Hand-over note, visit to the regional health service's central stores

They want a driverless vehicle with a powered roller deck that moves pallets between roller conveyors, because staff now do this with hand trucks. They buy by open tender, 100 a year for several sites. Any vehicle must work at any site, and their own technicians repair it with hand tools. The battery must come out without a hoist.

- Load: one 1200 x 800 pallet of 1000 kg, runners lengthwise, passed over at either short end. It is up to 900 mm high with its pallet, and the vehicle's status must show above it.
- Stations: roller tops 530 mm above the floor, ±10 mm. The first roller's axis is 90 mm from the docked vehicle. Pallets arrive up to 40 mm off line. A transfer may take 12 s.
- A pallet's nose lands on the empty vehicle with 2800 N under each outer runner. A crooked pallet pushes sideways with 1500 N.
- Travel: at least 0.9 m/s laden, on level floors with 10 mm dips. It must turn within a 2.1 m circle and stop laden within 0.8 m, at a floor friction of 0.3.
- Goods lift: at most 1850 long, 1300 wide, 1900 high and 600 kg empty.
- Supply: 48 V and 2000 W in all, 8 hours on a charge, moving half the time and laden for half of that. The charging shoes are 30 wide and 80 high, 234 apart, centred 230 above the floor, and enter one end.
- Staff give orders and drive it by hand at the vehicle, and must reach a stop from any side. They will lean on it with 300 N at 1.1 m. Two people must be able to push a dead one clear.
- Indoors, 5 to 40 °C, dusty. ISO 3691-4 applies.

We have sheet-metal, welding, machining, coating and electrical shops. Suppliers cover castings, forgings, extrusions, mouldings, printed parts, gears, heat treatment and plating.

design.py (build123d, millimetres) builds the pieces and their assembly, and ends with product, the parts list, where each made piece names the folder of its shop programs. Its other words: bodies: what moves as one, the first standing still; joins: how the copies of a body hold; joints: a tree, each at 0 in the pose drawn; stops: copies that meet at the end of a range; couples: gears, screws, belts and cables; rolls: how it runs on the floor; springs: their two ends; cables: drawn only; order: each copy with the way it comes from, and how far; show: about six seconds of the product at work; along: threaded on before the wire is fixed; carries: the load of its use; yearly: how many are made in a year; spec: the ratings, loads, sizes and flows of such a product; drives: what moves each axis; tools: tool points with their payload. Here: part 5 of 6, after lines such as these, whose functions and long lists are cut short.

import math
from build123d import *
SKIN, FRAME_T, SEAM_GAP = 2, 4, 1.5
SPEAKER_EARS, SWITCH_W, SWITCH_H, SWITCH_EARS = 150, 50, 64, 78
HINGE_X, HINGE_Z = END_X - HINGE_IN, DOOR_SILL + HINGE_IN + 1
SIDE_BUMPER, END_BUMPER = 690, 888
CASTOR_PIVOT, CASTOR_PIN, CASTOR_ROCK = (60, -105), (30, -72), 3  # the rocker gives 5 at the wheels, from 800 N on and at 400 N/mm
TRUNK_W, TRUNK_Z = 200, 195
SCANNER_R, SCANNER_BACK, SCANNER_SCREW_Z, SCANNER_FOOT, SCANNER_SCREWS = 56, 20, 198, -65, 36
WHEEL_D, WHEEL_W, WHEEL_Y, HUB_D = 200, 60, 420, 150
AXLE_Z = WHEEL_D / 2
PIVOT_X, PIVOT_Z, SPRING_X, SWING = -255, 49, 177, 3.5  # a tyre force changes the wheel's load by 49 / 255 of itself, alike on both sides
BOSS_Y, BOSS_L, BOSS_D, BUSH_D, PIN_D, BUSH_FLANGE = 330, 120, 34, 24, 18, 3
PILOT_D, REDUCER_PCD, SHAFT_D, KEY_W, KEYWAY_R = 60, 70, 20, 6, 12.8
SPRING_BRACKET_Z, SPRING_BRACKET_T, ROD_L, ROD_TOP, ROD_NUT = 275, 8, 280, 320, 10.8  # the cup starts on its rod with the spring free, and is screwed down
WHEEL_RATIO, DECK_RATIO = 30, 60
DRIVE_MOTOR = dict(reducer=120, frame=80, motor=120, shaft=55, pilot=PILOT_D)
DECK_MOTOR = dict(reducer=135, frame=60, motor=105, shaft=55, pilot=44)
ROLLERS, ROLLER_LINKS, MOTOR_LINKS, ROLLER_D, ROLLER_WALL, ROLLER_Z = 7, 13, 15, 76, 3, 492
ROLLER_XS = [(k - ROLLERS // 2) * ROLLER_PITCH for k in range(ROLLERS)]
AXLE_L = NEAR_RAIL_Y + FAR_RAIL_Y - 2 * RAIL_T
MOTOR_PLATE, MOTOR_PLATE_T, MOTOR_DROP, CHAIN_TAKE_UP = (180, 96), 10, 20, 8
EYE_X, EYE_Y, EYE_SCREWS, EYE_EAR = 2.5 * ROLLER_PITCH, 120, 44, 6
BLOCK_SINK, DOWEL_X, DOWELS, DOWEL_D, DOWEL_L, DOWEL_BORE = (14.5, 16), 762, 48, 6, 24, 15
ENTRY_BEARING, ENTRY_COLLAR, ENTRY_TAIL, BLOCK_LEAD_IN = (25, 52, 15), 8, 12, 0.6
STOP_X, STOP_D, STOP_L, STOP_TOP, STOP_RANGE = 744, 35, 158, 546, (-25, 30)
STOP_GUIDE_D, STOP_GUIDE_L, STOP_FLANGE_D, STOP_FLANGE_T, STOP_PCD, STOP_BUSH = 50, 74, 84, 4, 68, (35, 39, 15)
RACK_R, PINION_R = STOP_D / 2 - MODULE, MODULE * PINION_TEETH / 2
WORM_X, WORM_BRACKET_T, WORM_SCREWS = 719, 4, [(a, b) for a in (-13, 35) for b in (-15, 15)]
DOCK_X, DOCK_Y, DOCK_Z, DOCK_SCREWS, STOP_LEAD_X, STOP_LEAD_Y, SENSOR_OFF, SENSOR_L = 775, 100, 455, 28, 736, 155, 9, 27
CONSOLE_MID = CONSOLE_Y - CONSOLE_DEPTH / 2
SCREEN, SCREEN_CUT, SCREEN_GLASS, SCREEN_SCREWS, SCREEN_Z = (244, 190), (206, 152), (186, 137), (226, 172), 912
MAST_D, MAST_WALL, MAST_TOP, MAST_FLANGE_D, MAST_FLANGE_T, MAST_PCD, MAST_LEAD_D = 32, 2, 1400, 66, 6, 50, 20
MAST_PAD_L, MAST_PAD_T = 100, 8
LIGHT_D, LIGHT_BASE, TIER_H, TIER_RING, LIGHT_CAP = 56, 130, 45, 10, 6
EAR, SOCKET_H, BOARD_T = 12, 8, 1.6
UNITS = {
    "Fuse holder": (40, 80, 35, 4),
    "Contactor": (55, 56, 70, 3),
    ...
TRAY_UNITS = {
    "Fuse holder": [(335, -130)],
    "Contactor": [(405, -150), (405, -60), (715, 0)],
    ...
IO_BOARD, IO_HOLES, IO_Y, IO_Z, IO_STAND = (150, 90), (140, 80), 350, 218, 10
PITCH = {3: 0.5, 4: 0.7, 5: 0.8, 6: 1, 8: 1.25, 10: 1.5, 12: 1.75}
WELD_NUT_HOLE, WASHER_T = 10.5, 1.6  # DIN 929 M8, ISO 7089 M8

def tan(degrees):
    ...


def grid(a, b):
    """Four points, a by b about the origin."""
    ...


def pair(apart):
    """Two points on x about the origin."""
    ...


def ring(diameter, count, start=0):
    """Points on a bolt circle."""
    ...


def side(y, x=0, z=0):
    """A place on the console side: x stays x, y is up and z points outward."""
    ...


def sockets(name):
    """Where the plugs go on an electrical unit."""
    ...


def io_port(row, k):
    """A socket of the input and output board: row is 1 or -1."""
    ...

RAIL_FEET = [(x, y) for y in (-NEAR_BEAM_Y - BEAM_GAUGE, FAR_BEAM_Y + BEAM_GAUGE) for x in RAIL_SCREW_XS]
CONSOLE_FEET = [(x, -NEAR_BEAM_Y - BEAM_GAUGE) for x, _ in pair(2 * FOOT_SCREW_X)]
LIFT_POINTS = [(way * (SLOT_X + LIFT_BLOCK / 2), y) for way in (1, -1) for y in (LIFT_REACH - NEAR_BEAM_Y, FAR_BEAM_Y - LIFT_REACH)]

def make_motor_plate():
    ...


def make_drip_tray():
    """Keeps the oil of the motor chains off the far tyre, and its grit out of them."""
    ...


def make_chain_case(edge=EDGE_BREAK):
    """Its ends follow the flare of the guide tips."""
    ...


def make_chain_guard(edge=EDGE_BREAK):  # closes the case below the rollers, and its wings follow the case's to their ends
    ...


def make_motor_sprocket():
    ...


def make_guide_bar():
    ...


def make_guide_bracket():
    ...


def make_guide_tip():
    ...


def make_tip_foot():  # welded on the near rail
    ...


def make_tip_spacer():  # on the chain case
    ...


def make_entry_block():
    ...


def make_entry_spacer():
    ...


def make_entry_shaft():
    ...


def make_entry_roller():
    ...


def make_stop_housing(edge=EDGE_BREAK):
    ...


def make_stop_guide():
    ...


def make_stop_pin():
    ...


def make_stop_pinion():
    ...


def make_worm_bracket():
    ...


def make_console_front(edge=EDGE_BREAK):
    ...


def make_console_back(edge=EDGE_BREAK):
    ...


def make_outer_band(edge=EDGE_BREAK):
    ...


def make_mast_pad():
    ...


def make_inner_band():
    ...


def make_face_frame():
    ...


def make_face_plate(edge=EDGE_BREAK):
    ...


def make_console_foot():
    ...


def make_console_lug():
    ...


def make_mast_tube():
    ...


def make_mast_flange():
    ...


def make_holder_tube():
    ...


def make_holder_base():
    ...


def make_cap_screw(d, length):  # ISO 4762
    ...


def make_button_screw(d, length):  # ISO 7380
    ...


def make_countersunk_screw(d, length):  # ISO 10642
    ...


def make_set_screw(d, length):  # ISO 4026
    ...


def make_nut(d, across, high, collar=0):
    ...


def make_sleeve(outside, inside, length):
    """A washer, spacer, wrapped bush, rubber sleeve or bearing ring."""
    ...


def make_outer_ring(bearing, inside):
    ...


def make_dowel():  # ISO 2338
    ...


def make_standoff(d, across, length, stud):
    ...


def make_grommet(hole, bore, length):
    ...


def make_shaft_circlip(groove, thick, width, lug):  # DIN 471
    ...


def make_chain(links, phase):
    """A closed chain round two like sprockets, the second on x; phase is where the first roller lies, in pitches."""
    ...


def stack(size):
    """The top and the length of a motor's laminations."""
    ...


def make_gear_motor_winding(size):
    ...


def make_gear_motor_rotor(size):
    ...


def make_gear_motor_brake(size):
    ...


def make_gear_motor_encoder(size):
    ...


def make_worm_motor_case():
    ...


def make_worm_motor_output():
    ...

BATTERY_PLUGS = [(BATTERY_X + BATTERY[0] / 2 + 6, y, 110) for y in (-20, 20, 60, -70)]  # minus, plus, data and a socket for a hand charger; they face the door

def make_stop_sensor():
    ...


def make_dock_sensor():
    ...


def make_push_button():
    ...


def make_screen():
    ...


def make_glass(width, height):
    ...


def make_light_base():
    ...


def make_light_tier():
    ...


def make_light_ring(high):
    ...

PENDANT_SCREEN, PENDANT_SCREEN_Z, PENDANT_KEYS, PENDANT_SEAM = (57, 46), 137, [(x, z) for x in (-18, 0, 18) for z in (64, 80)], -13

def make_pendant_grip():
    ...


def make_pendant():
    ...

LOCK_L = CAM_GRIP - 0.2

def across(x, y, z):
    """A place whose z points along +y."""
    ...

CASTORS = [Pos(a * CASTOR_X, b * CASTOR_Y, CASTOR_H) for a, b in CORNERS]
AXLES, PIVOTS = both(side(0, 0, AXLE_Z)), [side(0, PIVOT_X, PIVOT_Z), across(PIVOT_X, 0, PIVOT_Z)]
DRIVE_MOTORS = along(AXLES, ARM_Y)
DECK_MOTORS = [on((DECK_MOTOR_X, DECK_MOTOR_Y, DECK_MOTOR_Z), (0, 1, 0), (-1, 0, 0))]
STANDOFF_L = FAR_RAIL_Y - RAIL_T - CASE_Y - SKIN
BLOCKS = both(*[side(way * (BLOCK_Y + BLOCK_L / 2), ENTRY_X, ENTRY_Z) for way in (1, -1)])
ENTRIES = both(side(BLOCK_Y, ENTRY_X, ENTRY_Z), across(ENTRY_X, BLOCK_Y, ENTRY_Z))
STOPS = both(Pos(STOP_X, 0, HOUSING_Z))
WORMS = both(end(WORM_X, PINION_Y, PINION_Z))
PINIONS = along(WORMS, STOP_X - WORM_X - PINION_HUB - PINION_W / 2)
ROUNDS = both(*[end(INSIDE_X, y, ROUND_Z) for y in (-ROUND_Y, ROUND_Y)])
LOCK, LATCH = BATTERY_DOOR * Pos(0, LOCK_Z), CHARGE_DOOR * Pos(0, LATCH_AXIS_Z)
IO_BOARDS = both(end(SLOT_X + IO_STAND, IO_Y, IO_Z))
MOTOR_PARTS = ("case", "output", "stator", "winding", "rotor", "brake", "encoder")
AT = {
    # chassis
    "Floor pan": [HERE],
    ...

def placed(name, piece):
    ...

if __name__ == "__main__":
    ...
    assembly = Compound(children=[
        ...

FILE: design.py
        *placed("Deck motor winding", make_gear_motor_winding(DECK_MOTOR)),  # Deck motor winding
        *placed("Deck motor rotor", make_gear_motor_rotor(DECK_MOTOR)),  # Deck motor rotor
        *placed("Deck motor brake", make_gear_motor_brake(DECK_MOTOR)),  # Deck motor brake
        *placed("Deck motor encoder", make_gear_motor_encoder(DECK_MOTOR)),  # Deck motor encoder
        *placed("Motor plate", make_motor_plate()),  # Motor plate
        *placed("Motor plate washer", make_sleeve(16, 8.4, WASHER_T)),  # Motor plate washer
        *placed("Motor plate screw", make_cap_screw(8, 20)),  # Motor plate screw
        *placed("Drip tray", make_drip_tray()),  # Drip tray
        *placed("Drip tray screw", make_button_screw(4, 10)),  # Drip tray screw
        *placed("Deck motor screw", make_countersunk_screw(6, 20)),  # Deck motor screw
        *placed("Motor sprocket", make_motor_sprocket()),  # Motor sprocket
        *placed("Sprocket set screw", make_set_screw(6, 10)),  # Sprocket set screw
        *placed("Roller chain", make_chain(ROLLER_LINKS, 0)),  # Roller chain
        *placed("Motor chain", make_chain(MOTOR_LINKS, 0.5)),  # Motor chain
        *placed("Case standoff", make_standoff(5, 8, STANDOFF_L, 8)),  # Case standoff
        *placed("Chain slider", make_sleeve(14, 9.3, STANDOFF_L - 0.5)),  # Chain slider
        *placed("Chain guard", make_chain_guard()),  # Chain guard
        *placed("Guard screw", make_button_screw(4, 6)),  # Guard screw
        *placed("Chain case", make_chain_case()),  # Chain case
        *placed("Case screw", make_button_screw(5, 10)),  # Case screw
        *placed("Guide bracket", make_guide_bracket()),  # Guide bracket
        *placed("Bracket screw", make_cap_screw(5, 12)),  # Bracket screw
        *placed("Guide bar", make_guide_bar()),  # Guide bar
        *placed("Guide screw", make_cap_screw(6, 35)),  # Guide screw
        *placed("Tip foot", make_tip_foot()),  # Tip foot
        *placed("Tip spacer", make_tip_spacer()),  # Tip spacer
        *placed("Guide tip", make_guide_tip()),  # Guide tip
        *placed("Tip screw", make_button_screw(8, 40)),  # Tip screw
        *placed("Far tip screw", make_button_screw(8, 45)),  # Far tip screw
        *placed("Entry block", make_entry_block()),  # Entry block
        *placed("Entry spacer", make_entry_spacer()),  # Entry spacer
        *placed("Entry bearing inner", make_sleeve(34, ENTRY_BEARING[0], ENTRY_BEARING[2])),  # Entry bearing inner
        *placed("Entry bearing outer", make_outer_ring(ENTRY_BEARING, 34.6)),  # Entry bearing outer
        *placed("Spacer set screw", make_set_screw(6, 16)),  # Spacer set screw
        *placed("Entry shaft", make_entry_shaft()),  # Entry shaft
        *placed("Entry circlip", make_shaft_circlip(23.9, 1.2, 3, 4.4)),  # Entry circlip
        *placed("Entry roller", make_entry_roller()),  # Entry roller
        *placed("Block dowel", make_dowel()),  # Block dowel
        *placed("Block screw", make_cap_screw(8, 80)),  # Block screw
        *placed("Stop housing", make_stop_housing()),  # Stop housing
        *placed("Housing screw", make_button_screw(8, 20)),  # Housing screw
        *placed("Stop guide", make_stop_guide()),  # Stop guide
        *placed("Stop bush", make_sleeve(STOP_BUSH[1], STOP_BUSH[0], STOP_BUSH[2])),  # Stop bush
        *placed("Stop guide screw", make_countersunk_screw(4, 8)),  # Stop guide screw
        *placed("Stop pin", make_stop_pin()),  # Stop pin
        *placed("Travel screw", make_cap_screw(5, 10)),  # Travel screw
        *placed("Stop sensor", make_stop_sensor()),  # Stop sensor
        *placed("Stop sensor nut", make_nut(4, 7, 2)),  # Stop sensor nut
        *placed("Worm bracket", make_worm_bracket()),  # Worm bracket
        *placed("Worm bracket screw", make_button_screw(4, 10)),  # Worm bracket screw
        *placed("Stop motor case", make_worm_motor_case()),  # Stop motor case
        *placed("Stop motor output", make_worm_motor_output()),  # Stop motor output
        *placed("Stop motor screw", make_button_screw(4, 10)),  # Stop motor screw
        *placed("Stop pinion", make_stop_pinion()),  # Stop pinion
        *placed("Pinion set screw", make_set_screw(4, 6)),  # Pinion set screw
        *placed("Dock sensor", make_dock_sensor()),  # Dock sensor
        *placed("Dock screw", make_button_screw(4, 10)),  # Dock screw
        *placed("Console front", make_console_front()),  # Console front
        *placed("Console back", make_console_back()),  # Console back
        *placed("Outer band", make_outer_band()),  # Outer band
        *placed("Inner band", make_inner_band()),  # Inner band
        *placed("Face frame", make_face_frame()),  # Face frame
        *placed("Console foot", make_console_foot()),  # Console foot
        *placed("Console lug", make_console_lug()),  # Console lug
        *placed("Foot screw", make_cap_screw(8, 20)),  # Foot screw
        *placed("Lug screw", make_button_screw(5, 20)),  # Lug screw
        *placed("Face plate", make_face_plate()),  # Face plate
        *placed("Face screw", make_button_screw(4, 6)),  # Face screw
        *placed("Screen", make_screen()),  # Screen
        *placed("Screen glass", make_glass(*SCREEN_GLASS)),  # Screen glass
        *placed("Screen screw", make_button_screw(4, 6)),  # Screen screw
        *placed("Push button", make_push_button()),  # Push button
        *placed("Push button nut", make_nut(22, 25, 3)),  # Push button nut
        *placed("Mast pad", make_mast_pad()),  # Mast pad
        *placed("Mast grommet", make_grommet(MAST_LEAD_D, 12, MAST_PAD_T + SKIN + MAST_FLANGE_T + 1)),  # Mast grommet
        *placed("Mast flange", make_mast_flange()),  # Mast flange
        *placed("Mast tube", make_mast_tube()),  # Mast tube
        *placed("Mast screw", make_button_screw(5, 16)),  # Mast screw
        *placed("Light screw", make_button_screw(5, 12)),  # Light screw
        *placed("Light base", make_light_base()),  # Light base
        *placed("Green light", make_light_tier()),  # Green light
        *placed("Amber light", make_light_tier()),  # Amber light
        *placed("Red light", make_light_tier()),  # Red light
        *placed("Light ring", make_light_ring(TIER_RING)),  # Light ring
        *placed("Light cap", make_light_ring(LIGHT_CAP)),  # Light cap
        *placed("Holder base", make_holder_base()),  # Holder base
        *placed("Holder tube", make_holder_tube()),  # Holder tube
        *placed("Holder screw", make_button_screw(4, 8)),  # Holder screw
        *placed("Pendant", make_pendant()),  # Pendant
        *placed("Pendant grip", make_pendant_grip()),  # Pendant grip
        *placed("Pendant screen", make_glass(*PENDANT_SCREEN)),  # Pendant screen
    ])


# ---------------------------------------------------------------- pieces

GREEN, BLACK, GREY = "#00e6b0 paint", "black paint", "#4c4c4e paint"
S235, S355, DC01, C45, ALUMINIUM, ACETAL = "mild steel S235", "structural steel S355", "steel DC01", "steel C45", "aluminium 6061-T6", "acetal (POM)"


def made(material, finish, *names):
    return {name: {"folder": name.lower().replace(" ", "_"), "material": material, "finish": finish} for name in names}


def standard(size, *names):
    return {name: {"bought": size} for name in names}


def bought(what, material, finish, grams, threads=()):
    return {"bought": what, "material": material, "finish": finish, "grams": grams, **({"threads": list(threads)} if threads else {})}


def circlip(what, grams):
    return {**bought(what, "spring steel", "blackened spring steel", grams), "flexible": True}


def thread(d, start, finish, pitch=None, male=False):
    return {"male": male, "d": d, "pitch": pitch or PITCH[d], "from": list(start), "to": list(finish)}


def tapped(d, points, start, finish, pitch=None, male=False):
    return [thread(d, (x, y, start), (x, y, finish), pitch, male) for x, y in points]


def barrel(d, pitch, start, finish):
    return tapped(d, [(0, 0)], start, finish, pitch, True)


def bore(d, pitch, high):
    return tapped(d, [(0, 0)], 0, high, pitch)


def gear_motor(name, what, grams):
    materials = [(ALUMINIUM, "#2b2d30 paint"), ("steel", "steel"), ("electrical steel", "grey steel"), ("copper", "copper"), ("steel", "steel"), ("steel", "zinc steel"), ("pa6", "black plastic")]
    return {f"{name} {part}": bought(what, *look, mass, tapped(6, ring(REDUCER_PCD, 4, 45), 0, -16) if part == "case" else ()) for part, look, mass in zip(MOTOR_PARTS, materials, grams)}


CASTOR = "sprung heavy twin-wheel swivel castor, top plate 140 x 115, two crowned wheels 100 x 34 of polyurethane 95 Shore A, 700 kg; 5 travel from 800 N on, at 400 N/mm"
SCANNER = "safety laser scanner 24 V 4 W, 270 degrees, 8 m"
CONTACT = "charging contact 100 A, sprung pad on an insulating block"
ESTOP = "mushroom stop button 22 mm, 40 mm head, low, twist release, 2 NC"
WORM = "worm gear motor 24 V 20 W, 27 rpm, 4 N m, self-locking, keyed shaft 10"
TOUCH = "touch screen 10 inch, 24 V 8 W, with brass inserts"
PUSH = "stainless push button 22 mm, momentary, lit 24 V"
STACK = "stack light 56 mm, three colours, 24 V 6 W, folding base with brass inserts"
HAND = "hand pendant 24 V 2 W with screen and keys"
SONAR = "ultrasonic sensor M30, 24 V 1 W, 3 m"
PROXIMITY = "inductive sensor M4 x 0.5, 24 V 0.2 W, switches at 1 mm"
CAM_LOCK = "short cam lock 19 x 9, cam 35, with detent"
CAM_LATCH = "flush quarter-turn latch 112 x 72, cam 51, with detent"
WHEEL_RACE = "ball bearing 6009-2RS C3, 45 x 75 x 16"
ENTRY_RACE = "ball bearing 6205-2RS, 25 x 52 x 15"
KEY_SWITCH = "flush key switch 22 mm, two positions, 24 V 3 A, 1 NO and 2 NC with positive opening"

PIECES = {
    **made(S235, BLACK, "Floor pan", "Slot wall", "Bulkhead", "Castor plate", "Post", "Cross tube", "Long beam", "Outrigger", "End beam", "Cable tray", "Pivot cheek",
           "Pivot foot", "Pivot pad", "Board hood", "Spring bracket", "Spring bridge", "Top plate", "Scanner bracket", "Swing arm", "Pivot boss", "Spring pad", "Chain case", "Chain guard",
           "Worm bracket", "Mast tube", "Mast flange", "Holder tube", "Holder base", "Door stop", "Lifting block", "Hatch lid", "Drip tray", "Guide tip", "Tip foot", "Tip spacer",
           "Stop button arm", "Stop button skirt"),
    **made(S355, BLACK, "Motor hanger", "Near rail", "Far rail", "Stop housing"),  # the cold-forming grade S355MC, which bends at one thickness
    **{name: {"folder": "lug", "material": S235, "finish": finish} for name, finish in (("Tray lug", BLACK), ("Side lug", GREEN), ("End lug", GREEN))},
    **made(DC01, GREEN, "Side skin", "End skin", "End band", "Fan cover", "Speaker cover", "Vent cover", "Wheel cover", "Round cover", "Charge door", "Battery door", "Slot cheek"),
    **made(S235, GREEN, "Cover frame", "Wheel frame", "Round frame", "Hinge lug", "Door catch", "Door frame"),
    **made(DC01, GREY, "Console front", "Console back", "Outer band", "Inner band", "Face plate"),
    **made(S235, GREY, "Face frame", "Console foot", "Console lug", "Mast pad"),
    **made(S235, "zinc steel", "Control tray", "Battery tray", "Keeper plate", "Spring cup", "Entry spacer", "Motor plate", "Battery guide", "Band shim"),
    **made(S235, "chrome", "Roller tube", "Roller hub"),
    **made(C45, "chrome", "Sprocket hub", "End hub", "Entry roller", "Stop pin"),
    **made(C45, "ground steel", "Pivot pin", "Entry shaft"),
    **made(C45, "blackened steel", "Spindle", "Wheel hub", "Drive flange", "Motor sprocket", "Roller axle", "Stop pinion", "Stop guide"),
    **made("stainless steel 304", "polished stainless steel", "Guide bar"),
    **made(ALUMINIUM, BLACK, "Entry block"),
    **made(ALUMINIUM, "aluminium", "Guide bracket"),
    **made("aluminium 6063-T6", BLACK, "Side bumper rail", "End bumper rail"),
    **made(ACETAL, "black plastic", "Spring seat"),
    **made("spring steel", "blackened steel", "Spring"),
    **made("PC", "#484446 plastic", "Corner lens"),
    **made("FR4", "green", "IO board", "Lamp board"),
    # Machine screws without a lock nut have a locking patch on their thread, which their names don't say
    **standard("ISO4762 M4x8", "Unit screw", "Bulkhead screw"),
    **standard("ISO4762 M4x10", "Contact screw"),
    **standard("ISO4762 M4x25", "Floor sensor screw"),
    **standard("ISO4762 M5x10", "Tray screw", "Travel screw"),
    **standard("ISO4762 M5x12", "Scanner screw", "Bracket screw"),
    **standard("ISO4762 M5x20", "Battery guide screw"),
    **standard("ISO4762 M6x12", "Keeper screw", "Scanner foot screw", "Battery screw"),
    **standard("ISO4762 M6x35", "Spindle screw", "Guide screw"),
    **standard("ISO4762 M8x20", "Flange screw", "Foot screw", "Motor plate screw"),
    **standard("ISO4762 M8x80", "Block screw"),
    **standard("ISO4762 M10x16", "Castor screw"),
    **standard("ISO4762 M10x25", "Pivot screw"),
    **standard("ISO7380 M3x6", "Board screw", "Eye screw"),
    **standard("ISO7380 M3x10", "Latch screw"),
    **standard("ISO7380 M4x6", "Cover screw", "Face screw", "Screen screw", "Guard screw"),
    **standard("ISO7380 M4x8", "Strap screw", "Switch screw", "Holder screw", "Hatch screw"),
    **standard("ISO7380 M4x10", "Stop motor screw", "Dock screw", "Speaker screw", "Worm bracket screw", "Drip tray screw"),
    **standard("ISO7380 M4x12", "Bumper screw"),
    **standard("ISO7380 M5x8", "Top plate screw"),
    **standard("ISO7380 M5x10", "Case screw"),
    **standard("ISO7380 M5x12", "Light screw"),
    **standard("ISO7380 M5x16", "Mast screw"),
    **standard("ISO7380 M5x20", "Lug screw"),
    **standard("ISO7380 M8x20", "Rail screw", "Housing screw"),
    **standard("ISO7380 M8x40", "Tip screw"),
    **standard("ISO7380 M8x45", "Far tip screw"),
    **standard("ISO7380 M10x20", "Axle screw"),
    **standard("ISO10642 M4x8", "Stop guide screw"),
    **standard("ISO10642 M6x20", "Deck motor screw"),
    **standard("ISO4026 M4x6", "Pinion set screw"),
    **standard("ISO4026 M6x10", "Sprocket set screw"),
    **standard("ISO4026 M6x16", "Spacer set screw"),
    **standard("TAPPING 2.9x9.5", "Lamp screw"),
    **standard(f"ISO2338 {DOWEL_D}x{DOWEL_L}", "Block dowel"),
    **standard(f"ROD M12x{ROD_L}", "Spring rod"),
    **standard("ISO4032 M12", "Rod nut"),
    **standard("ISO4035 M12", "Cup nut"),
    **standard("ISO4035 M6", "Aerial nut"),
    **standard("ISO7040 M12", "Droop nut"),
    **standard("ISO10511 M4", "Fan nut", "Speaker nut"),
    "Fan stud": {"bought": "STUD M4x40", "finish": GREEN},
    **standard("CLINCH M4", "Top plate nut"),
    **standard("CLINCH M6", "Battery nut"),
    **standard("ISO10511 M3", "Latch nut"),
    **standard("ISO7089 M8", "Motor plate washer"),
    "Beam nut": bought("hexagon weld nut DIN 929 M8", S235, BLACK, 6.5, tapped(8, [(0, 0)], -1, 6.5)),
    "Droop washer": bought("extra large washer ISO 7094 M12, 44 x 13.5 x 4", "steel", "zinc steel", 43),
    "Lifting plug": bought("sealing screw plug M12 x 14, head 28 with a sealing lip", "pa6", "black plastic", 4, barrel(12, 1.75, 0, -14)),
    "Roller shim": bought("shim ring DIN 988 20 x 28 x 1", "steel", "steel", 2.4),
    "Wave washer": {**bought("wave spring washer 27 x 20.5 x 0.3, three turns crest to crest, 4 free, 45 N at 2", "spring steel", "steel", 1.7), "flexible": True},
    "Chain slider": bought("spacer sleeve 14 x 9.3 x 49.5", "pa6", "white plastic", 4.8),
    "Blanking plug": bought("push-in rubber blanking plug for a 22.3 mm hole", "rubber", "black rubber", 4),
    **standard("BEARING 6204", "Roller bearing inner", "Roller bearing outer"),
    "Entry bearing inner": bought(ENTRY_RACE, "bearing steel", "steel", 43),
    "Entry bearing outer": bought(ENTRY_RACE, "bearing steel", "steel", 85),
    "Wheel bearing inner": bought(WHEEL_RACE, "bearing steel", "steel", 95),
    "Wheel bearing outer": bought(WHEEL_RACE, "bearing steel", "steel", 150),
    "Roller circlip": circlip("shaft circlip DIN 471 20 x 1.2, groove 19 x 1.3", 1.3),
    "Entry circlip": circlip("shaft circlip DIN 471 25 x 1.2, groove 23.9 x 1.3", 1.9),
    "Spindle circlip": circlip("shaft circlip DIN 471 45 x 1.75, groove 42.5 x 1.85", 7.5),
    "Hub circlip": circlip("bore circlip DIN 472 75 x 2.5, groove 78 x 2.65", 22),
    "Pivot bush": bought("flanged sintered bush 18 x 24 x 18, flange 30 x 3", "sintered bronze", "bronze", 28.5),
    "Stop bush": bought("wrapped composite bush 35 x 39 x 15", "steel, lined with bronze and PTFE", "grey steel", 26),
    "Door pivot": bought("shoulder screw 6 x 10, M5, ISO 7379, 12.9", "alloy steel", "blackened steel", 6, barrel(5, 0.8, -2.4, -9.5)),
    "Board standoff": bought("brass board pillar M3, 10 long, male and female", "brass", "brass", 2.2, barrel(3, 0.5, 0, -6) + tapped(3, [(0, 0)], IO_STAND, IO_STAND - 7)),
    "Case standoff": bought("male-female hexagon standoff M5 x 50 + 8, 8 across flats, steel", "steel", "zinc steel", 21, barrel(5, 0.8, 0, -8) + tapped(5, [(0, 0)], STANDOFF_L, STANDOFF_L - 9.5)),
    "Helper spring": bought("hollow rubber spring 36 x 105, 85 Shore A, 85 N/mm, 35 stroke, bore flared to 25 at a bonded steel foot", "rubber", "black rubber", 110),
    "Droop stop": bought("hollow rubber buffer 44 x 10, bore 11.6", "rubber", "black rubber", 17),

    "Lead grommet": bought("push-in rubber cable bush for a 7 mm hole", "rubber", "black rubber", 0.2),
    "Mast grommet": bought("push-in rubber cable bush for a 20 mm hole", "rubber", "black rubber", 5),
    **dict.fromkeys(("Stop grommet", "Console grommet"), bought("push-in rubber cable bush for a 25 mm hole", "rubber", "black rubber", 3)),
    "Holder grommet": bought("push-in rubber cable bush for a 14 mm hole", "rubber", "black rubber", 1),
    "Roller chain": bought("roller chain 10B-1, simplex, 40 pitches, closed by a riveting link", "steel", "grey steel", 600),
    "Motor chain": bought("roller chain 10B-1, simplex, 44 pitches, closed by a riveting link", "steel", "grey steel", 660),
    "Tyre": bought("press-on polyurethane tyre 200 x 60 on a steel band, bore 150, 800 kg", "polyurethane on steel", "#b8862c plastic", 1900),
    "Castor top": bought(CASTOR, "steel", "zinc steel", 1100),
    "Castor fork": bought(CASTOR, "steel", "zinc steel", 1100),
    "Castor rocker": bought(CASTOR, "steel", "zinc steel", 900),
    "Castor spring": bought(CASTOR, "rubber", "black rubber", 60),
    "Castor wheel": bought(CASTOR, "polyurethane on cast iron", "#38383a plastic", 950),
    **gear_motor("Wheel motor", "planetary servo gear motor 48 V 750 W, 30:1, with 24 V brake and encoder", (2900, 1500, 1150, 550, 900, 750, 90)),
    **gear_motor("Deck motor", "planetary servo gear motor 48 V 400 W, 60:1, with 24 V brake and encoder", (2700, 1700, 500, 250, 550, 380, 70)),
    "Stop motor case": bought(WORM, "zinc die-cast", "zinc steel", 330, tapped(4, WORM_SCREWS, 0, -7)),
    "Stop motor output": bought(WORM, "steel", "steel", 85),
    "Battery": bought("lithium iron phosphate battery 48 V 60 Ah with protection board, thermistors and a socket for a hand charger", "steel case", "#23406e paint", 34000,
                      [thread(8, BATTERY_PLUGS[1], Vector(BATTERY_PLUGS[1]) - Vector(16, 0, 0))]),
    "Battery fuse": bought("terminal fuse 80 A, 58 V DC, in an insulating body with an M8 stud", "pa6", "red plastic", 40, barrel(8, 1.25, 0, -12)),
    "Fuse holder": bought("fuse holder with an 80 A and a 15 A fuse, 80 V DC", "pa6", "black plastic", 160),
    "Contactor": bought("DC contactor 100 A, 24 V coil, with mirror contact", "pa6", "grey plastic", 380),
    "Precharge relay": bought("precharge relay 48 V 5 A, 24 V coil, with a 22 ohm resistor", "pa6", "grey plastic", 110),
    "Distribution block": bought("two-pole distribution block 125 A, with branch fuses of 30, 30, 20 and 5 A, 58 V DC", "pa6", "grey plastic", 340),
    "Converter": bought("DC converter 48 V to 24 V, 15 A, with fused outputs", "aluminium", "aluminium", 900),
    "Stop converter": bought("DC converter 48 V to 24 V, 5 A, with two outputs", "aluminium", "aluminium", 150),
    "Release battery": bought("buffer module 24 V 1.2 Ah with nickel metal hydride cells, charger, fuse and two brake outputs", "pa6", "grey plastic", 480),
    "Safety controller": bought("safety controller 24 V 8 W, two channels, with a speed monitor for two encoders", "pa6", "yellow plastic", 700),
    "Computer": bought("fanless navigation computer 24 V 25 W with CAN and Ethernet switch", "aluminium", BLACK, 1300),
    "Radio": bought("industrial Wi-Fi client 24 V 5 W", "aluminium", "#2f5d8a paint", 350),
    "Gyro": bought("CAN gyro 24 V 1 W", "aluminium", "orange paint", 60),
    "Servo drive": bought("servo drive 48 V, 25 A, 60 A peak, with brake output, encoder output and safe torque off", "aluminium", BLACK, 750),
    "Brake resistor": bought("brake resistor 5 ohm 200 W", "aluminium", "aluminium", 450),
    "Junction box": bought("passive M12 junction box, six ports and trunk", "pa6", "yellow plastic", 220),
    "Contact block": bought(CONTACT, "pa6", "black plastic", 180),
    "Contact pad": bought(CONTACT, "copper", "nickel", 280),
    "Scanner": bought(SCANNER, "aluminium", "#1668b4 paint", 520, [thread(5, (SCANNER_BACK, a, SCANNER_SCREW_Z), (SCANNER_BACK + 9, a, SCANNER_SCREW_Z)) for a, _ in pair(SCANNER_SCREWS)]),
    "Scanner hood": bought(SCANNER, "polycarbonate", "black plastic", 140),
    "Scanner display": bought(SCANNER, "polycarbonate", "light grey plastic", 2),
    "Tape sensor": bought("magnetic tape guide sensor 24 V 1 W", "aluminium", BLACK, 200),
    "Tag reader": bought("floor tag reader 24 V 2 W", "ABS", "black plastic", 260),
    "Static strap": bought("static discharge strap 25 x 3", "conductive rubber", "black rubber", 9),
    "Stop button body": bought(ESTOP, "pa6", "#a8202c plastic", 14, barrel(22, 1.5, 0, -14)),
    "Stop button head": bought(ESTOP, "pa6", "#a8202c plastic", 14),
    "Stop button nut": bought(ESTOP, "pa6", "grey plastic", 4, bore(22, 1.5, 6)),
    "Stop button contacts": bought(ESTOP, "pa6", "grey plastic", 28),
    "Aerial": bought("stub aerial 2.4 and 5 GHz with bulkhead stud", "ABS", "black plastic", 12, barrel(6, 1, 0, -10)),
    "Load eye": bought("diffuse photoelectric sensor 24 V 0.5 W, with brass inserts", "ABS", "black plastic", 20, tapped(3, [(0, y) for y, _ in pair(EYE_SCREWS)], 0, -EYE_EAR)),
    "Dock sensor": bought("optical docking link 24 V 2 W, RS-485, with brass inserts", "ABS", "black plastic", 80, tapped(4, [(0, y) for y, _ in pair(DOCK_SCREWS)], 0, -8)),
    "Stop sensor": bought(PROXIMITY, "stainless steel", "stainless steel", 2.5, barrel(4, 0.5, 0, SENSOR_L - 3)),
    "Stop sensor nut": bought("lock nut M4 x 0.5, 7 across flats", "stainless steel", "stainless steel", 0.5, bore(4, 0.5, 2)),
    "Ultrasonic head": bought(SONAR, "pa6", "#2a2224 plastic", 70, barrel(30, 1.5, 0, -38)),
    "Ultrasonic nut": bought(SONAR, "pa6", "black plastic", 4, bore(30, 1.5, 5)),
    "Fan": bought("cooling fan 92 x 25, 24 V 2 W", "pbt", "black plastic", 95),
    "Fan filter": bought("dust filter frame 92 x 92 x 5 with a G3 mat", "pa6", "black plastic", 14),
    "Fan guard": bought("wire finger guard 92 x 92", "steel", "nickel", 24),
    "Speaker": bought("voice annunciator with loudspeaker, 24 V 10 W", "steel", "black paint", 420),
    "Main switch": bought("main switch, rocker circuit breaker 80 V DC 80 A, with brass inserts", "pa6", "black plastic", 190, tapped(4, [(0, y) for y, _ in pair(SWITCH_EARS)], 0, -6)),
    "Release switch": bought(KEY_SWITCH, "pa6", "black plastic", 16, barrel(22, 1, 0, -16)),
    "Release barrel": bought(KEY_SWITCH, "brass", "nickel", 14),
    "Release nut": bought(KEY_SWITCH, "brass", "nickel", 5, bore(22, 1, 3)),
    "Side bumper": bought(f"rubber safety edge 24 x 19, {SIDE_BUMPER} long, with end caps", "rubber", "black rubber", 230),
    "End bumper": bought(f"rubber safety edge 24 x 19, {END_BUMPER} long, with end caps", "rubber", "black rubber", 295),
    "Screen": bought(TOUCH, "ABS", "#2c2c2e plastic", 950, tapped(4, grid(*SCREEN_SCREWS), 0, 5.5)),
    "Screen glass": bought(TOUCH, "glass", "#3c3c3e plastic", 95),
    "Push button": bought(PUSH, "stainless steel 304", "stainless steel", 33, barrel(22, 1, 0, -16)),
    "Push button nut": bought(PUSH, "brass", "nickel", 5, bore(22, 1, 3)),
    "Light base": bought(STACK, "ABS", "white plastic", 260, tapped(5, ring(MAST_PCD, 4, 45), 0, 8)),
    "Green light": bought(STACK, "polycarbonate", "#2f8a34 plastic", 45),
    "Amber light": bought(STACK, "polycarbonate", "#a88a66 plastic", 45),
    "Red light": bought(STACK, "polycarbonate", "#8c1c28 plastic", 45),
    "Light ring": bought(STACK, "ABS", "white plastic", 12),
    "Light cap": bought(STACK, "ABS", "white plastic", 15),
    "Pendant": bought(HAND, "ABS", "white plastic", 290),
    "Pendant grip": bought(HAND, "TPE", "#d07818 plastic", 50),
    "Pendant screen": bought(HAND, "glass", "black plastic", 10),
    "Lock barrel": bought(CAM_LOCK, "zinc die-cast", "chrome", 11, barrel(19, 1, 0, -LOCK_L)),
    "Lock plug": bought(CAM_LOCK, "zinc die-cast", "chrome", 10),
    "Lock nut": bought(CAM_LOCK, "steel", "zinc steel", 3, bore(19, 1, 3)),
    "Lock cam": bought(CAM_LOCK, "steel", "zinc steel", 10),
    "Latch dish": bought(CAM_LATCH, "zinc die-cast", "#6a666c paint", 140),
    "Latch knob": bought(CAM_LATCH, "zinc die-cast", "chrome", 15),
    "Latch cam": bought(CAM_LATCH, "steel", "zinc steel", 14),
    "Door pull": bought("recessed snap-in pull 116 x 60", "pa6", "#5a585c plastic", 40),
}


# ---------------------------------------------------------------- bodies, joins and joints


def share(k, of, *names):
    """The copies of these pieces that belong to unit k of so many like units."""
    return [f"{name}-{n + 1}" for name in names for n in range(len(AT[name])) if n * of // len(AT[name]) == k]


def every(*names):
    return share(0, 1, *names)


def seams(how, name, *others):
    """Joins each copy of a piece to its share of the copies of other pieces."""
    return [[copy, other, how] for k, copy in enumerate(every(name)) for other in share(k, len(AT[name]), *others)]


def point(place, x=0, y=0, z=0):
    return [round(v, 3) for v in (place * Pos(x, y, z)).position]


def way_of(place, x=0, y=0, z=1):
    return [round(v, 6) for v in (place * Pos(x, y, z)).position - place.position]


def hinge(name, fixed, place, **more):
    return {"name": name, "type": "hinge", "on": fixed, "moves": name, "at": point(place), "axis": way_of(place), **more}


SIDES, ENDS = ("near", "far"), ("front", "rear")
WHEEL_PLACES = [across(0, y, AXLE_Z) for y in (-WHEEL_Y, WHEEL_Y)]
MOTOR_FIXED = ("case", "stator", "winding", "brake", "encoder")
PINION_RATE = math.radians(PINION_R)
DRIVEN_HUBS = ["End hub-1", *every("Sprocket hub"), "End hub-2"]

BODIES = {"frame": ["Floor pan-1"], "deck drive": every("Deck motor output", "Motor sprocket", "Sprocket set screw"), "deck rotor": every("Deck motor rotor"),
          "charge door": every("Charge door", "Slot cheek", "Latch dish", "Latch screw", "Latch nut"), "latch": every("Latch knob", "Latch cam"),
          "battery door": every("Battery door", "Door frame", "Lock barrel", "Lock nut", "Door pull"), "lock": every("Lock plug", "Lock cam")}
JOINTS = [hinge("deck drive", "frame", DECK_MOTORS[0]), hinge("deck rotor", "frame", DECK_MOTORS[0]),
          hinge("charge door", "frame", across(HINGE_X, 0, HINGE_Z), range=[0, 90], after={"latch": 90}, holds_by="hand"),
          hinge("latch", "charge door", LATCH, range=[0, 90], holds_by=["Latch knob-1", "Latch dish-1"]),
          hinge("battery door", "frame", side(0, -HINGE_X, HINGE_Z), range=[0, 90], after={"lock": 90}, holds_by="hand"),
          hinge("lock", "battery door", LOCK, range=[0, 90], holds_by=["Lock plug-1", "Lock barrel-1"])]
COUPLES = [{"follows": "deck rotor", "drive": "deck drive", "ratio": DECK_RATIO, "between": ["Deck motor rotor-1", "Deck motor output-1"], "unit": True}]
DRIVES = [{"joint": "deck drive", "by": ["Deck motor stator-1", "Deck motor rotor-1"], "rated": 65, "peak": 130, "speed": 300, "brake": True}]
END_STOPS = [{"joint": door, "at": angle, "between": [copy, share(k, 2, piece)[0]]}
             for k, (door, copy) in enumerate((("charge door", "Charge door-1"), ("battery door", "Battery door-1"))) for angle, piece in ((0, "Door catch"), (90, "Door stop"))]

for k, name in enumerate(SIDES):
    arm, wheel, rotor, n = f"{name} arm", f"{name} wheel", f"{name} rotor", k + 1
    BODIES[arm] = share(k, 2, "Swing arm", "Pivot boss", "Spring pad", "Spring seat", "Pivot bush", "Spindle", "Spindle screw", "Wheel bearing inner", "Spindle circlip",
                        *[f"Wheel motor {part}" for part in MOTOR_FIXED])
    BODIES[wheel] = share(k, 2, "Wheel hub", "Tyre", "Wheel bearing outer", "Hub circlip", "Drive flange", "Flange screw", "Wheel motor output")
    BODIES[rotor] = share(k, 2, "Wheel motor rotor")
    JOINTS += [hinge(arm, "frame", across(*point(PIVOTS[k], z=BOSS_Y + BOSS_L / 2)), range=[-SWING, SWING]), hinge(wheel, arm, WHEEL_PLACES[k]),
               hinge(rotor, arm, across(*point(DRIVE_MOTORS[k], z=stack(DRIVE_MOTOR)[0])))]
    COUPLES += [{"follows": rotor, "drive": wheel, "ratio": WHEEL_RATIO, "between": [f"Wheel motor rotor-{n}", f"Wheel motor output-{n}"], "unit": True}]
    DRIVES += [{"joint": wheel, "by": [f"Wheel motor stator-{n}", f"Wheel motor rotor-{n}"], "rated": 64, "peak": 130, "speed": 600, "brake": True}]
    END_STOPS += [{"joint": arm, "at": -SWING, "between": [f"Spring seat-{2 * n}", f"Helper spring-{2 * n}"]}, {"joint": arm, "at": SWING, "between": [f"Spring pad-{n}", f"Droop stop-{2 * n}"]}]

for k, name in enumerate(ENDS):
    stop, pinion, n = f"{name} stop", f"{name} pinion", k + 1
    BODIES[stop], BODIES[pinion] = share(k, 2, "Stop pin"), share(k, 2, "Stop pinion", "Pinion set screw", "Stop motor output")
    JOINTS += [{**hinge(stop, "frame", STOPS[k], range=list(STOP_RANGE)), "type": "slide"}, hinge(pinion, "frame", PINIONS[k])]
    COUPLES += [{"follows": pinion, "drive": stop, "ratio": -1 / PINION_RATE, "between": [f"Stop pinion-{n}", f"Stop pin-{n}"]}]
    DRIVES += [{"joint": stop, "by": [f"Stop motor case-{n}", f"Stop motor output-{n}"], "rated": 200, "peak": 300, "speed": 50, "brake": True}]
    END_STOPS += [{"joint": stop, "at": travel, "between": [f"Stop pin-{n}", f"Travel screw-{n}"]} for travel in STOP_RANGE]

for k in range(4):
    swivel, rocker, entry = f"castor swivel {k + 1}", f"castor rocker {k + 1}", f"entry roller {k + 1}"
    BODIES[swivel], BODIES[rocker] = share(k, 4, "Castor fork", "Castor spring"), share(k, 4, "Castor rocker")
    BODIES[entry] = share(k, 4, "Entry roller", "Entry shaft", "Entry bearing inner", "Entry circlip")
    JOINTS += [hinge(swivel, "frame", CASTORS[k] * Pos(0, 0, -15)), hinge(rocker, swivel, CASTORS[k] * across(CASTOR_PIVOT[0], 0, CASTOR_PIVOT[1]), range=[0, CASTOR_ROCK]),
               hinge(entry, "frame", across(*point(BLOCKS[k])))]
    END_STOPS += [{"joint": rocker, "at": angle, "between": share(k, 4, "Castor rocker", "Castor fork")} for angle in (0, CASTOR_ROCK)]

for k, place in enumerate(AT["Castor wheel"]):
    BODIES[f"castor wheel {k + 1}"] = [f"Castor wheel-{k + 1}"]
    JOINTS += [hinge(f"castor wheel {k + 1}", f"castor rocker {k // 2 + 1}", across(*point(place)))]

for k, x in enumerate(ROLLER_XS):
    BODIES[f"roller {k + 1}"] = [*share(k, ROLLERS, "Roller tube", "Roller hub", "Roller bearing outer"), DRIVEN_HUBS[k]]
    JOINTS += [hinge(f"roller {k + 1}", "frame", across(x, 0, ROLLER_Z))]

COUPLES += [{"follows": f"roller {k + 2}", "drive": "deck drive", "between": [DRIVEN_HUBS[k + 1], "Motor sprocket-1"], "belt": f"Motor chain-{k}"} for k in (1, 2)]
COUPLES += [{"follows": f"roller {a}", "drive": f"roller {b}", "between": [DRIVEN_HUBS[a - 1], DRIVEN_HUBS[b - 1]], "belt": f"Roller chain-{chain}"}
            for a, b, chain in ((2, 3, 2), (1, 2, 1), (5, 4, 3), (6, 5, 4), (7, 6, 5))]

JOINS = [
    *seams("weld", "Floor pan", "Slot wall", "Bulkhead", "Pivot pad"),
    *seams("weld", "Bulkhead", "Slot wall", "Tray lug", "Lifting block", "Board hood"),
    *[["Bulkhead-2", pad, "weld"] for pad in every("Pivot pad")],
    *seams("weld", "Pivot foot", "Pivot cheek"),
    *seams("weld", "Slot wall", "Castor plate"),
    *seams("weld", "Castor plate", "Post", "Outrigger", "Door stop"),
    *seams("weld", "Post", "Outrigger"),
    *seams("weld", "Cross tube", "Post", "Outrigger", "End beam"),
    *seams("weld", "End beam", "Outrigger"),
    *[[f"Long beam-{1 + (y > 0)}", nut, "weld"] for nut, (_, y) in zip(every("Beam nut"), RAIL_FEET + CONSOLE_FEET)],
    *seams("press", "End beam", "Stop grommet", "Block dowel"),
    *seams("press", "Top plate", "Top plate nut", "Console grommet", "Holder grommet"),
    *seams("press", "Battery tray", "Battery nut"),
    *[[beam, other, "weld"] for beam in every("Long beam") for other in every("Cross tube", "Bulkhead")],
    *[[f"Long beam-{1 + (y > 0)}", block, "weld"] for block, (_, y) in zip(every("Lifting block"), LIFT_POINTS)],
    *seams("weld", "Cable tray", "Bulkhead"),
    *seams("weld", "Spring bridge", "Spring bracket", "Long beam"),
    *[["Bulkhead-1", bracket, "weld"] for bracket in every("Spring bracket")],
    ["Long beam-2", "Motor hanger-1", "weld"],
    *[[skin, other, "weld"] for skin in every("Side skin") for other in every("End skin", "End band")],
    *seams("weld", "Side skin", "Cover frame", "Wheel frame", "Side lug"),
    *seams("weld", "End skin", "Round frame", "End lug", "Hinge lug", "Door catch"),
    *seams("glue", "End skin", "Corner lens"),
    ["Wheel frame-2", "Blanking plug-1", "press"],
    *seams("weld", "Charge door", "Slot cheek"),
    *seams("weld", "Battery door", "Door frame"),
    *seams("weld", "Near rail", "Tip foot"),
    *seams("weld", "Stop button arm", "Stop button skirt"),
    *seams("press", "Fan cover", "Fan stud"),
    *seams("snap", "Battery door", "Door pull"),
    *seams("snap", "Side bumper rail", "Side bumper"),
    *seams("snap", "End bumper rail", "End bumper"),
    *seams("weld", "Swing arm", "Pivot boss", "Spring pad"),
    *seams("press", "Pivot boss", "Pivot bush"),
    *[[seat, f"Spring pad-{k // 2 + 1}", "rests"] for k, seat in enumerate(every("Spring seat"))],
    *seams("press", "Spring rod", "Helper spring", "Droop stop"),
    *seams("press", "Wheel hub", "Tyre", "Wheel bearing outer"),
    *seams("snap", "Spindle", "Spindle circlip"),
    *seams("snap", "Wheel hub", "Hub circlip"),
    *seams("snap", "Roller axle", "Roller circlip"),
    *seams("snap", "Entry shaft", "Entry circlip"),
    *seams("weld", "Roller tube", "Roller hub"),
    *[[tube, hub, "weld"] for tube, hub in zip(every("Roller tube"), DRIVEN_HUBS)],
    *[[hub, race, "press"] for k in range(ROLLERS) for hub, race in zip((f"Roller hub-{k + 1}", DRIVEN_HUBS[k]), share(k, ROLLERS, "Roller bearing outer"))],
    *seams("press", "Entry shaft", "Entry bearing inner", "Entry roller"),
    *seams("press", "Stop guide", "Stop bush"),
    *seams("weld", "Console front", "Outer band", "Inner band", "Face frame", "Console foot", "Mast pad"),
    *seams("weld", "Console back", "Outer band", "Inner band", "Console lug", "Console foot", "Mast pad"),
    *seams("weld", "Outer band", "Mast pad"),
    *[[other, "Mast grommet-1", "press"] for other in ("Mast pad-1", "Outer band-1", "Mast flange-1")],
    *seams("press", "Floor pan", "Lead grommet"),
    *seams("weld", "Mast tube", "Mast flange"),
    *seams("weld", "Holder base", "Holder tube"),
    *seams("rests", "Pendant grip", "Holder base"),
]


# ---------------------------------------------------------------- order of assembly
# Each weldment is drilled and coated as soon as it is complete, cables are laid before the piece that covers them, and the bumper screws
# are drawn tight once their shims are in; none of this is a step here

TOP, BOTTOM, NEAR, FAR, FRONT, REAR = [0, 0, 1], [0, 0, -1], [0, -1, 0], [0, 1, 0], [1, 0, 0], [-1, 0, 0]
BACK = (0, 0, -1)


def put(copies, way, travel):
    return {"put": copies, "from": way, "travel": travel}


def fit(name, travel, k=0, of=1, way=(0, 0, 1)):
    """Steps that bring these copies in along an axis of their own, those with the same way together."""
    ways = {}
    for copy in share(k, of, name):
        ways.setdefault(tuple(way_of(AT[name][int(copy.rsplit("-")[-1]) - 1], *way)), []).append(copy)
    return [put(copies, list(direction), travel) for direction, copies in ways.items()]


def reach_in(name, travel, further, k=0, of=1):
    """Steps for pieces that lie out of the open: each backs out along its axis and then takes the moves that further gives for its position."""
    places = dict(zip(every(name), AT[name]))
    return [{"put": [copy], "path": [way_of(places[copy], z=travel), *further(*point(places[copy]))]} for copy in share(k, of, name)]


def off_mast(x, y, z):
    return [[4 * x, 4 * (y + CONSOLE_MID), 0]]


def first(*copies):
    return {"put": list(copies)}


def group(name, steps, *path):
    """Builds these aside, and brings them in along the path, which runs from their place outward."""
    length = math.hypot(*path[0])
    move = {"path": [list(p) for p in path]} if path[1:] else {"from": [v / length for v in path[0]], "travel": length}
    return [{"group": name, "steps": steps}, {"put": [f"@{name}"], **move}]


def out(place, travel):
    return way_of(place, z=travel)


def races(kind, n, way, travel):
    return put([f"{kind} bearing inner-{n}", f"{kind} bearing outer-{n}"], way, travel)


def spring_rod(k):
    steps = [first(f"Spring rod-{k + 1}"), *fit("Droop stop", 50, k, 4, BACK), *fit("Droop washer", 40, k, 4), *fit("Droop nut", 40, k, 4)]
    return group(f"spring rod {k + 1}", steps, (0, 0, -ROD_L))


def drive_unit(k):
    """The springs are wound up on the bench, and stay captive on the arm: the unit goes in without force."""
    n, outward, inward = k + 1, out(AXLES[k], 1), out(AXLES[k], -1)
    wheel = [first(f"Wheel hub-{n}"), *fit("Tyre", 70, k, 2), races("Wheel", 2 * n - 1, outward, 55), races("Wheel", 2 * n, outward, 40), *fit("Hub circlip", 20, k, 2)]
    steps = [first(f"Swing arm-{n}"), *fit("Pivot boss", 95, k, 2, BACK), *fit("Spring pad", 60, k, 2), *fit("Pivot bush", 25, k, 2), *fit("Spring seat", 20, k, 2),
             put(share(k, 2, *[f"Wheel motor {part}" for part in MOTOR_PARTS]), inward, 60), *fit("Spindle", 50, k, 2), *fit("Spindle screw", 45, k, 2),
             *group(f"{SIDES[k]} wheel", wheel, out(AXLES[k], 70)), *fit("Spindle circlip", 20, k, 2), *fit("Drive flange", 90, k, 2), *fit("Flange screw", 35, k, 2),
             *spring_rod(2 * k), *spring_rod(2 * k + 1), *fit("Helper spring", 205, k, 2), *fit("Spring", 210, k, 2), *fit("Spring cup", 100, k, 2), *fit("Cup nut", 80, k, 2), *fit("Rod nut", 70, k, 4),
             *group(f"{SIDES[k]} pivot bracket", [first(f"Pivot foot-{n}"), put(share(k, 2, "Pivot cheek"), FRONT, 80)], (-70, 0, 0)),
             *fit("Pivot pin", 170, k, 2, BACK), *fit("Keeper plate", 20, k, 2, (0, 1, 0)), *fit("Keeper screw", 20, k, 2)]
    return [*group(f"{SIDES[k]} drive unit", steps, (0, 0, -ROD_TOP)), *fit("Pivot screw", 35, k, 2)]


def hung(name, steps, way):
    """A door slides in lying open, with its heels under the door stops, and swings up."""
    return [{"group": name, "steps": steps}, {**put([f"@{name}"], [way, 0, 0], 80), "turn": {"at": [way * HINGE_X, 0, HINGE_Z], "axis": [0, way, 0], "angle": 90}}]


def scanner(k):
    steps = [first(f"Scanner bracket-{k + 1}"), put(share(k, 2, "Scanner", "Scanner hood", "Scanner display"), way_of(AT["Scanner"][k], 1, 0, 0), 20), *fit("Scanner screw", 20, k, 2)]
    return group(f"{ENDS[k]} scanner", steps, (0, 0, 4), way_of(AT["Scanner"][k], 130, 0, 0))


def roller(k):
    n = k + 1
    steps = [first(f"Roller tube-{n}"), put([f"Roller hub-{n}"], NEAR, 25), put([DRIVEN_HUBS[k]], FAR, 25), races("Roller", 2 * n - 1, NEAR, 20), races("Roller", 2 * n, FAR, 20),
             put([f"Roller axle-{n}"], NEAR, AXLE_L + 10), *fit("Wave washer", 15, k, ROLLERS, BACK), *fit("Roller shim", 15, k, ROLLERS, BACK), *fit("Roller circlip", 10, k, ROLLERS)]
    return group(f"roller {n}", steps, (0, 40, 0), (0, 0, 120))


def entry_roller(k):
    n, inward = k + 1, out(ENTRIES[k], -1)
    shaft = [first(f"Entry shaft-{n}"), *fit("Entry roller", 35, k, 4), races("Entry", 2 * n, inward, 100)]
    steps = [first(f"Entry block-{n}"), *fit("Entry spacer", 85, k, 4), *fit("Spacer set screw", 30, k, 4), *group(f"entry shaft {n}", shaft, out(ENTRIES[k], 105)),
             races("Entry", 2 * n - 1, inward, 35), *fit("Entry circlip", 20, k, 4)]
    return group(f"entry roller {n}", steps, (0, 0, 100))


def load_stop(k):
    n = k + 1
    drive = [first(f"Worm bracket-{n}"), put(share(k, 2, "Stop motor case", "Stop motor output"), out(WORMS[k], -1), 50), *fit("Stop motor screw", 15, k, 2),
             *fit("Stop pinion", 35, k, 2), *fit("Pinion set screw", 15, k, 2)]
    steps = [first(f"Stop housing-{n}"), *fit("Stop guide", 85, k, 2), put([f"Stop bush-{2 * n - 1}"], BOTTOM, 20), put([f"Stop bush-{2 * n}"], TOP, 20), *fit("Stop guide screw", 15, k, 2),
             *fit("Stop pin", 120, k, 2), *fit("Stop sensor", 20, k, 2), *fit("Stop sensor nut", 25, k, 2), *fit("Travel screw", 45, k, 2),
             *group(f"{ENDS[k]} stop drive", drive, way_of(STOPS[k], 0, 20, 0), (0, 0, -120)), *fit("Worm bracket screw", 15, k, 2), *fit("Dock sensor", 70, k, 2, BACK), *fit("Dock screw", 15, k, 2)]
    return group(f"{ENDS[k]} load stop", steps, (0, 0, 170))


def stop_button(k):
    n = k + 1
    steps = [first(f"Stop button arm-{n}"), put([f"Stop button skirt-{n}"], BOTTOM, 20), put([f"Stop button body-{n}", f"Stop button head-{n}"], TOP, 25),
             *fit("Stop button nut", 50, k, 4), *fit("Stop button contacts", 60, k, 4, BACK)]
    return group(f"stop button {n}", steps, (0, 0, 60))


def round_cover(k):
    return group(f"round cover {k + 1}", [first(f"Round cover-{k + 1}"), *fit("Ultrasonic head", 60, k, 4), *fit("Ultrasonic nut", 55, k, 4)], out(ROUNDS[k], 70))


CHASSIS = [
    first("Floor pan-1"), *fit("Bulkhead", 400, way=(0, 1, 0)), *fit("Slot wall", 120), *fit("Pivot pad", 20), *fit("Board hood", 20), put(every("Castor plate"), TOP, 50), *fit("Post", 50),
    put(every("Door stop"), TOP, 40),
    *fit("Tray lug", 40, way=(1, 0, 0)), put(every("Cable tray"), FRONT, 600), put(every("Spring bracket"), TOP, 180), put(every("Cross tube"), TOP, 80),
    *fit("Long beam", 100, way=(1, 0, 0)), put(every("Spring bridge"), TOP, 160), *fit("Outrigger", 120, way=(1, 0, 0)), put(every("End beam"), TOP, 60), *fit("Beam nut", 15),
    *fit("Lifting block", 40), {"put": every("Motor hanger"), "path": [[0, -120, 0], [0, 0, 250]]},
]
RUNNING_GEAR = [
    *[put(share(k, 4, "Castor top", "Castor fork", "Castor rocker", "Castor spring", "Castor wheel"), BOTTOM, 170) for k in range(4)], *fit("Castor screw", 170),
    *drive_unit(0), *drive_unit(1), *fit("Rod nut", 45, 1, 2),
    *group("deck drive", [first("Motor plate-1"), put(every(*[f"Deck motor {part}" for part in MOTOR_PARTS]), NEAR, 70), *fit("Deck motor screw", 25),
                          *fit("Motor sprocket", 60, way=BACK), *fit("Sprocket set screw", 25)], (0, 0, -MOTOR_DROP), (0, 460, 0)),
    *fit("Motor plate washer", 30), *fit("Motor plate screw", 30), {"put": every("Drip tray"), "path": [[0, 1, -6], [0, 130, 0]]}, *fit("Drip tray screw", 15),
]
CONTROLS = [
    *fit("Lead grommet", 10, way=BACK), *fit("Stop grommet", 15, way=BACK),
    *reach_in("Servo drive", 90, lambda x, y, z: [[0, 0, 260]]), *fit("Brake resistor", 30), *fit("Junction box", 30), *reach_in("Bulkhead screw", 62, lambda x, y, z: [[0, 0, 450 - z]]),
    *fit("Board standoff", 15), *fit("IO board", 20), *fit("Board screw", 40),
    *group("control tray", [first("Control tray-1"), *[step for name in TRAY_UNITS for step in fit(name, 40)], *fit("Unit screw", 15),
                            *[put(share(k, 2, "Contact block", "Contact pad"), TOP, 40) for k in range(2)], *fit("Contact screw", 15)], (520, 0, 0)),
    *group("battery tray", [first("Battery tray-1"), *fit("Battery nut", 15)], (-520, 0, 0)), *fit("Tray screw", 15), put(every("Battery guide"), REAR, 520), *fit("Battery guide screw", 25),
    *scanner(0), *scanner(1), *reach_in("Scanner foot screw", 80, lambda x, y, z: [[math.copysign(200, x), 0, 0]]),
    *fit("Tape sensor", 30, way=BACK), *fit("Tag reader", 30, way=BACK), *fit("Floor sensor screw", 30), *fit("Static strap", 30, way=BACK), *fit("Strap screw", 15),
]
SHELL = [
    *group("shell", [first("Side skin-1"), *[step for name in ("End skin", "End band") for step in fit(name, 130, way=(1, 0, 0))], put(["Side skin-2"], FAR, 50),
                     *[step for name in ("Cover frame", "Wheel frame", "Round frame", "Door catch") for step in fit(name, 30, way=BACK)],
                     *fit("Side lug", 30, way=(1, 0, 0)), *fit("End lug", 30, way=(1, 0, 0)), *fit("Hinge lug", 30, way=(-1, 0, 0)),
                     *fit("Corner lens", 40, way=(-1, 0, 0)), *fit("Lamp board", 20, way=BACK), *fit("Lamp screw", 15),
                     put(every("Release switch", "Release barrel"), NEAR, 45), *fit("Release nut", 40), *fit("Blanking plug", 15)], (0, 0, 430)),
    *fit("Side bumper rail", 30), *fit("End bumper rail", 30), *fit("Bumper screw", 20), put(every("Band shim"), BOTTOM, 30), *fit("Side bumper", 30), *fit("End bumper", 30),
    put(every("Battery"), REAR, 520), *fit("Battery screw", 15), *fit("Battery fuse", 20),
    *hung("charge door", [first("Charge door-1"), *fit("Slot cheek", 20, way=(1, 0, 0)), put(every("Latch dish", "Latch knob"), FRONT, 25), *fit("Latch screw", 15), *fit("Latch nut", 12)], 1),
    *hung("battery door", [first("Battery door-1"), *fit("Door frame", 20, way=BACK), put(every("Lock barrel", "Lock plug"), REAR, 25), *fit("Lock nut", 15), *fit("Door pull", 30)], -1),
    *reach_in("Door pivot", 45, lambda x, y, z: [[0, 0, 150], [math.copysign(3, x), 0, 0], [0, 0, 150]]),
    *[{"put": [cam], "path": [[way * 5, 0, 0], [0, 0, 150]]} for cam, way in (("Latch cam-1", -1), ("Lock cam-1", 1))],
    *group("top plate", [first("Top plate-1"), *fit("Top plate nut", 15), *fit("Console grommet", 15, way=BACK), *fit("Holder grommet", 15, way=BACK),
                         *fit("Aerial", 20), *fit("Aerial nut", 15), *fit("Load eye", 15, way=BACK), *fit("Eye screw", 12)], (0, 0, 80)),
]
DECK = [
    *fit("Lifting plug", 20), *fit("Hatch lid", 20), *fit("Hatch screw", 15), *fit("Chain guard", 60), *fit("Guard screw", 15),
    *group("near rail", [first("Near rail-1"), put(every("Tip foot"), TOP, 20)], (0, 0, 100)), *fit("Rail screw", 25, 0, 2), *[step for k in range(ROLLERS) for step in roller(k)], *fit("Axle screw", 30, 0, 2),
    *[{"put": [chain], "in_place": "wound"} for chain in every("Motor chain", "Roller chain")],
    *group("far rail", [first("Far rail-1"), *fit("Case standoff", 15), *fit("Chain slider", 60)], (0, 100, 0)), *fit("Rail screw", 25, 1, 2), *fit("Axle screw", 30, 1, 2), *fit("Top plate screw", 15),
    put(every("Chain case"), TOP, 100), *fit("Case screw", 15), *fit("Guide bracket", 50), *fit("Bracket screw", 50), *fit("Guide bar", 40, way=(-1, 0, 0)), *fit("Guide screw", 45),
    put(every("Tip spacer"), TOP, 30), put(every("Guide tip"), TOP, 40), *[step for k in range(4) for step in stop_button(k)], *fit("Tip screw", 50), *fit("Far tip screw", 50),
    *load_stop(0), *load_stop(1), *fit("Housing screw", 25), *fit("Block dowel", 20), *[step for k in range(4) for step in entry_roller(k)], *fit("Block screw", 100),
]
CONSOLE = [
    *group("console", [first("Outer band-1"), *fit("Mast pad", 15, way=BACK), *fit("Console back", 20, way=BACK), *fit("Inner band", 90), *fit("Face frame", 20), *fit("Console front", 20),
                       put(every("Console foot"), BOTTOM, 20), put(every("Console lug"), FAR, 20)], (0, 0, 10), (0, -110, 0)),
    *fit("Foot screw", 25), *fit("Lug screw", 25),
    *group("mast", [first("Mast tube-1"), put(["Mast flange-1"], BOTTOM, 20), put(["Mast flange-2"], TOP, 20)], (0, 0, 40)), *reach_in("Mast screw", 20, off_mast),
    {"put": every("Mast grommet"), "path": [[0, 0, -120], [0, -80, 0]]},
    put(every("Light base", "Green light", "Amber light", "Red light", "Light ring", "Light cap"), TOP, 40), *reach_in("Light screw", 20, off_mast),
    *group("face plate", [first("Face plate-1"), put(every("Screen", "Screen glass"), NEAR, 50), *fit("Screen screw", 12), *fit("Push button", 45), *fit("Push button nut", 40)], (0, -60, 0)),
    *fit("Face screw", 15), *group("holder", [first("Holder base-1"), *fit("Holder tube", 20)], (0, 0, 5), (0, -70, 0)), *fit("Holder screw", 70),
    {"put": every("Pendant", "Pendant grip", "Pendant screen"), "path": [[0, 0, 60], [0, -80, 0]]},
]
COVERING = [
    *group("fan cover", [first("Fan cover-1"), *fit("Fan stud", 45, way=BACK), *fit("Fan filter", 45), *fit("Fan", 45), *fit("Fan guard", 15), *fit("Fan nut", 15)], (0, -60, 0)),
    *group("speaker cover", [first("Speaker cover-1"), *fit("Speaker", 20), *fit("Speaker screw", 15), *fit("Speaker nut", 15), *fit("Main switch", 20, way=BACK), *fit("Switch screw", 15)], (0, -80, 0)),
    *fit("Vent cover", 20), *fit("Wheel cover", 20), *[step for k in range(4) for step in round_cover(k)], *fit("Cover screw", 15),
]


# ---------------------------------------------------------------- cables
# Each lead ends in a keyed plug, is tied to the frame every 200 and lies on edge trim where it crosses a window; leads to covers and the
# pendant have a spare loop. Plugs, ties, trim and loops are left out

PLUS, MINUS, POWER, SIGNAL, SAFETY, DATA = "red rubber", "black rubber", "orange rubber", "grey rubber", "yellow rubber", "green rubber"
BEND = 3.2  # radius, in diameters


def to(**changes):
    """The next corner of a cable: as the last one, but for these coordinates."""
    return changes


def cable(d, finish, *corners):
    """A cable that is fixed to the frame, with every corner rounded."""
    points = []
    for step in corners:
        points.append(Vector(*[step.get(axis, old) for axis, old in zip("xyz", points[-1])]) if isinstance(step, dict) else Vector(*step))
    ways = [(b - a).normalized() for a, b in zip(points, points[1:])]
    through = [(points[0], ways[0])]
    for p, a, b in zip(points[1:], ways, ways[1:]):
        back = BEND * d * tan(a.get_angle(b) / 2)
        through += [(p - a * back, a), (p + b * back, b)]
    through.append((points[-1], ways[-1]))
    return {"d": d, "finish": finish, "through": [["frame", [round(v, 2) for v in p], [round(v, 4) for v in way]] for p, way in through]}


def half_turned(lead):
    return {**lead, "through": [[body, [-p[0], -p[1], p[2]], [-way[0], -way[1], way[2]]] for body, p, way in lead["through"]]}


def plug(name, k, n=1):
    """Socket k on copy n of an electrical unit."""
    return point(AT[name][n - 1], *sockets(name)[k], UNITS[name][2] + SOCKET_H)


def port(row, k, n=1):
    return point(IO_BOARDS[n - 1], *io_port(row, k), BOARD_T)


def down_to(socket, z):
    return (socket[0], socket[1], z), socket


def facing(socket, x):
    return (x, socket[1], socket[2]), socket


def beside(socket):
    """A thin lead that shares a terminal with a thick one."""
    return (socket[0] - 6, socket[1], socket[2])


def jumper(d, finish, a, b, z):
    return cable(d, finish, a, to(z=z), *down_to(b, z))


def trunk(d, y, z):
    """From above the control tray through the bulkhead, and down along the cable tray."""
    low = TRUNK_Z + SKIN + d / 2 + 0.5
    return (350, y, z), (260, y, z), (150, y, low), (-110, y, low)
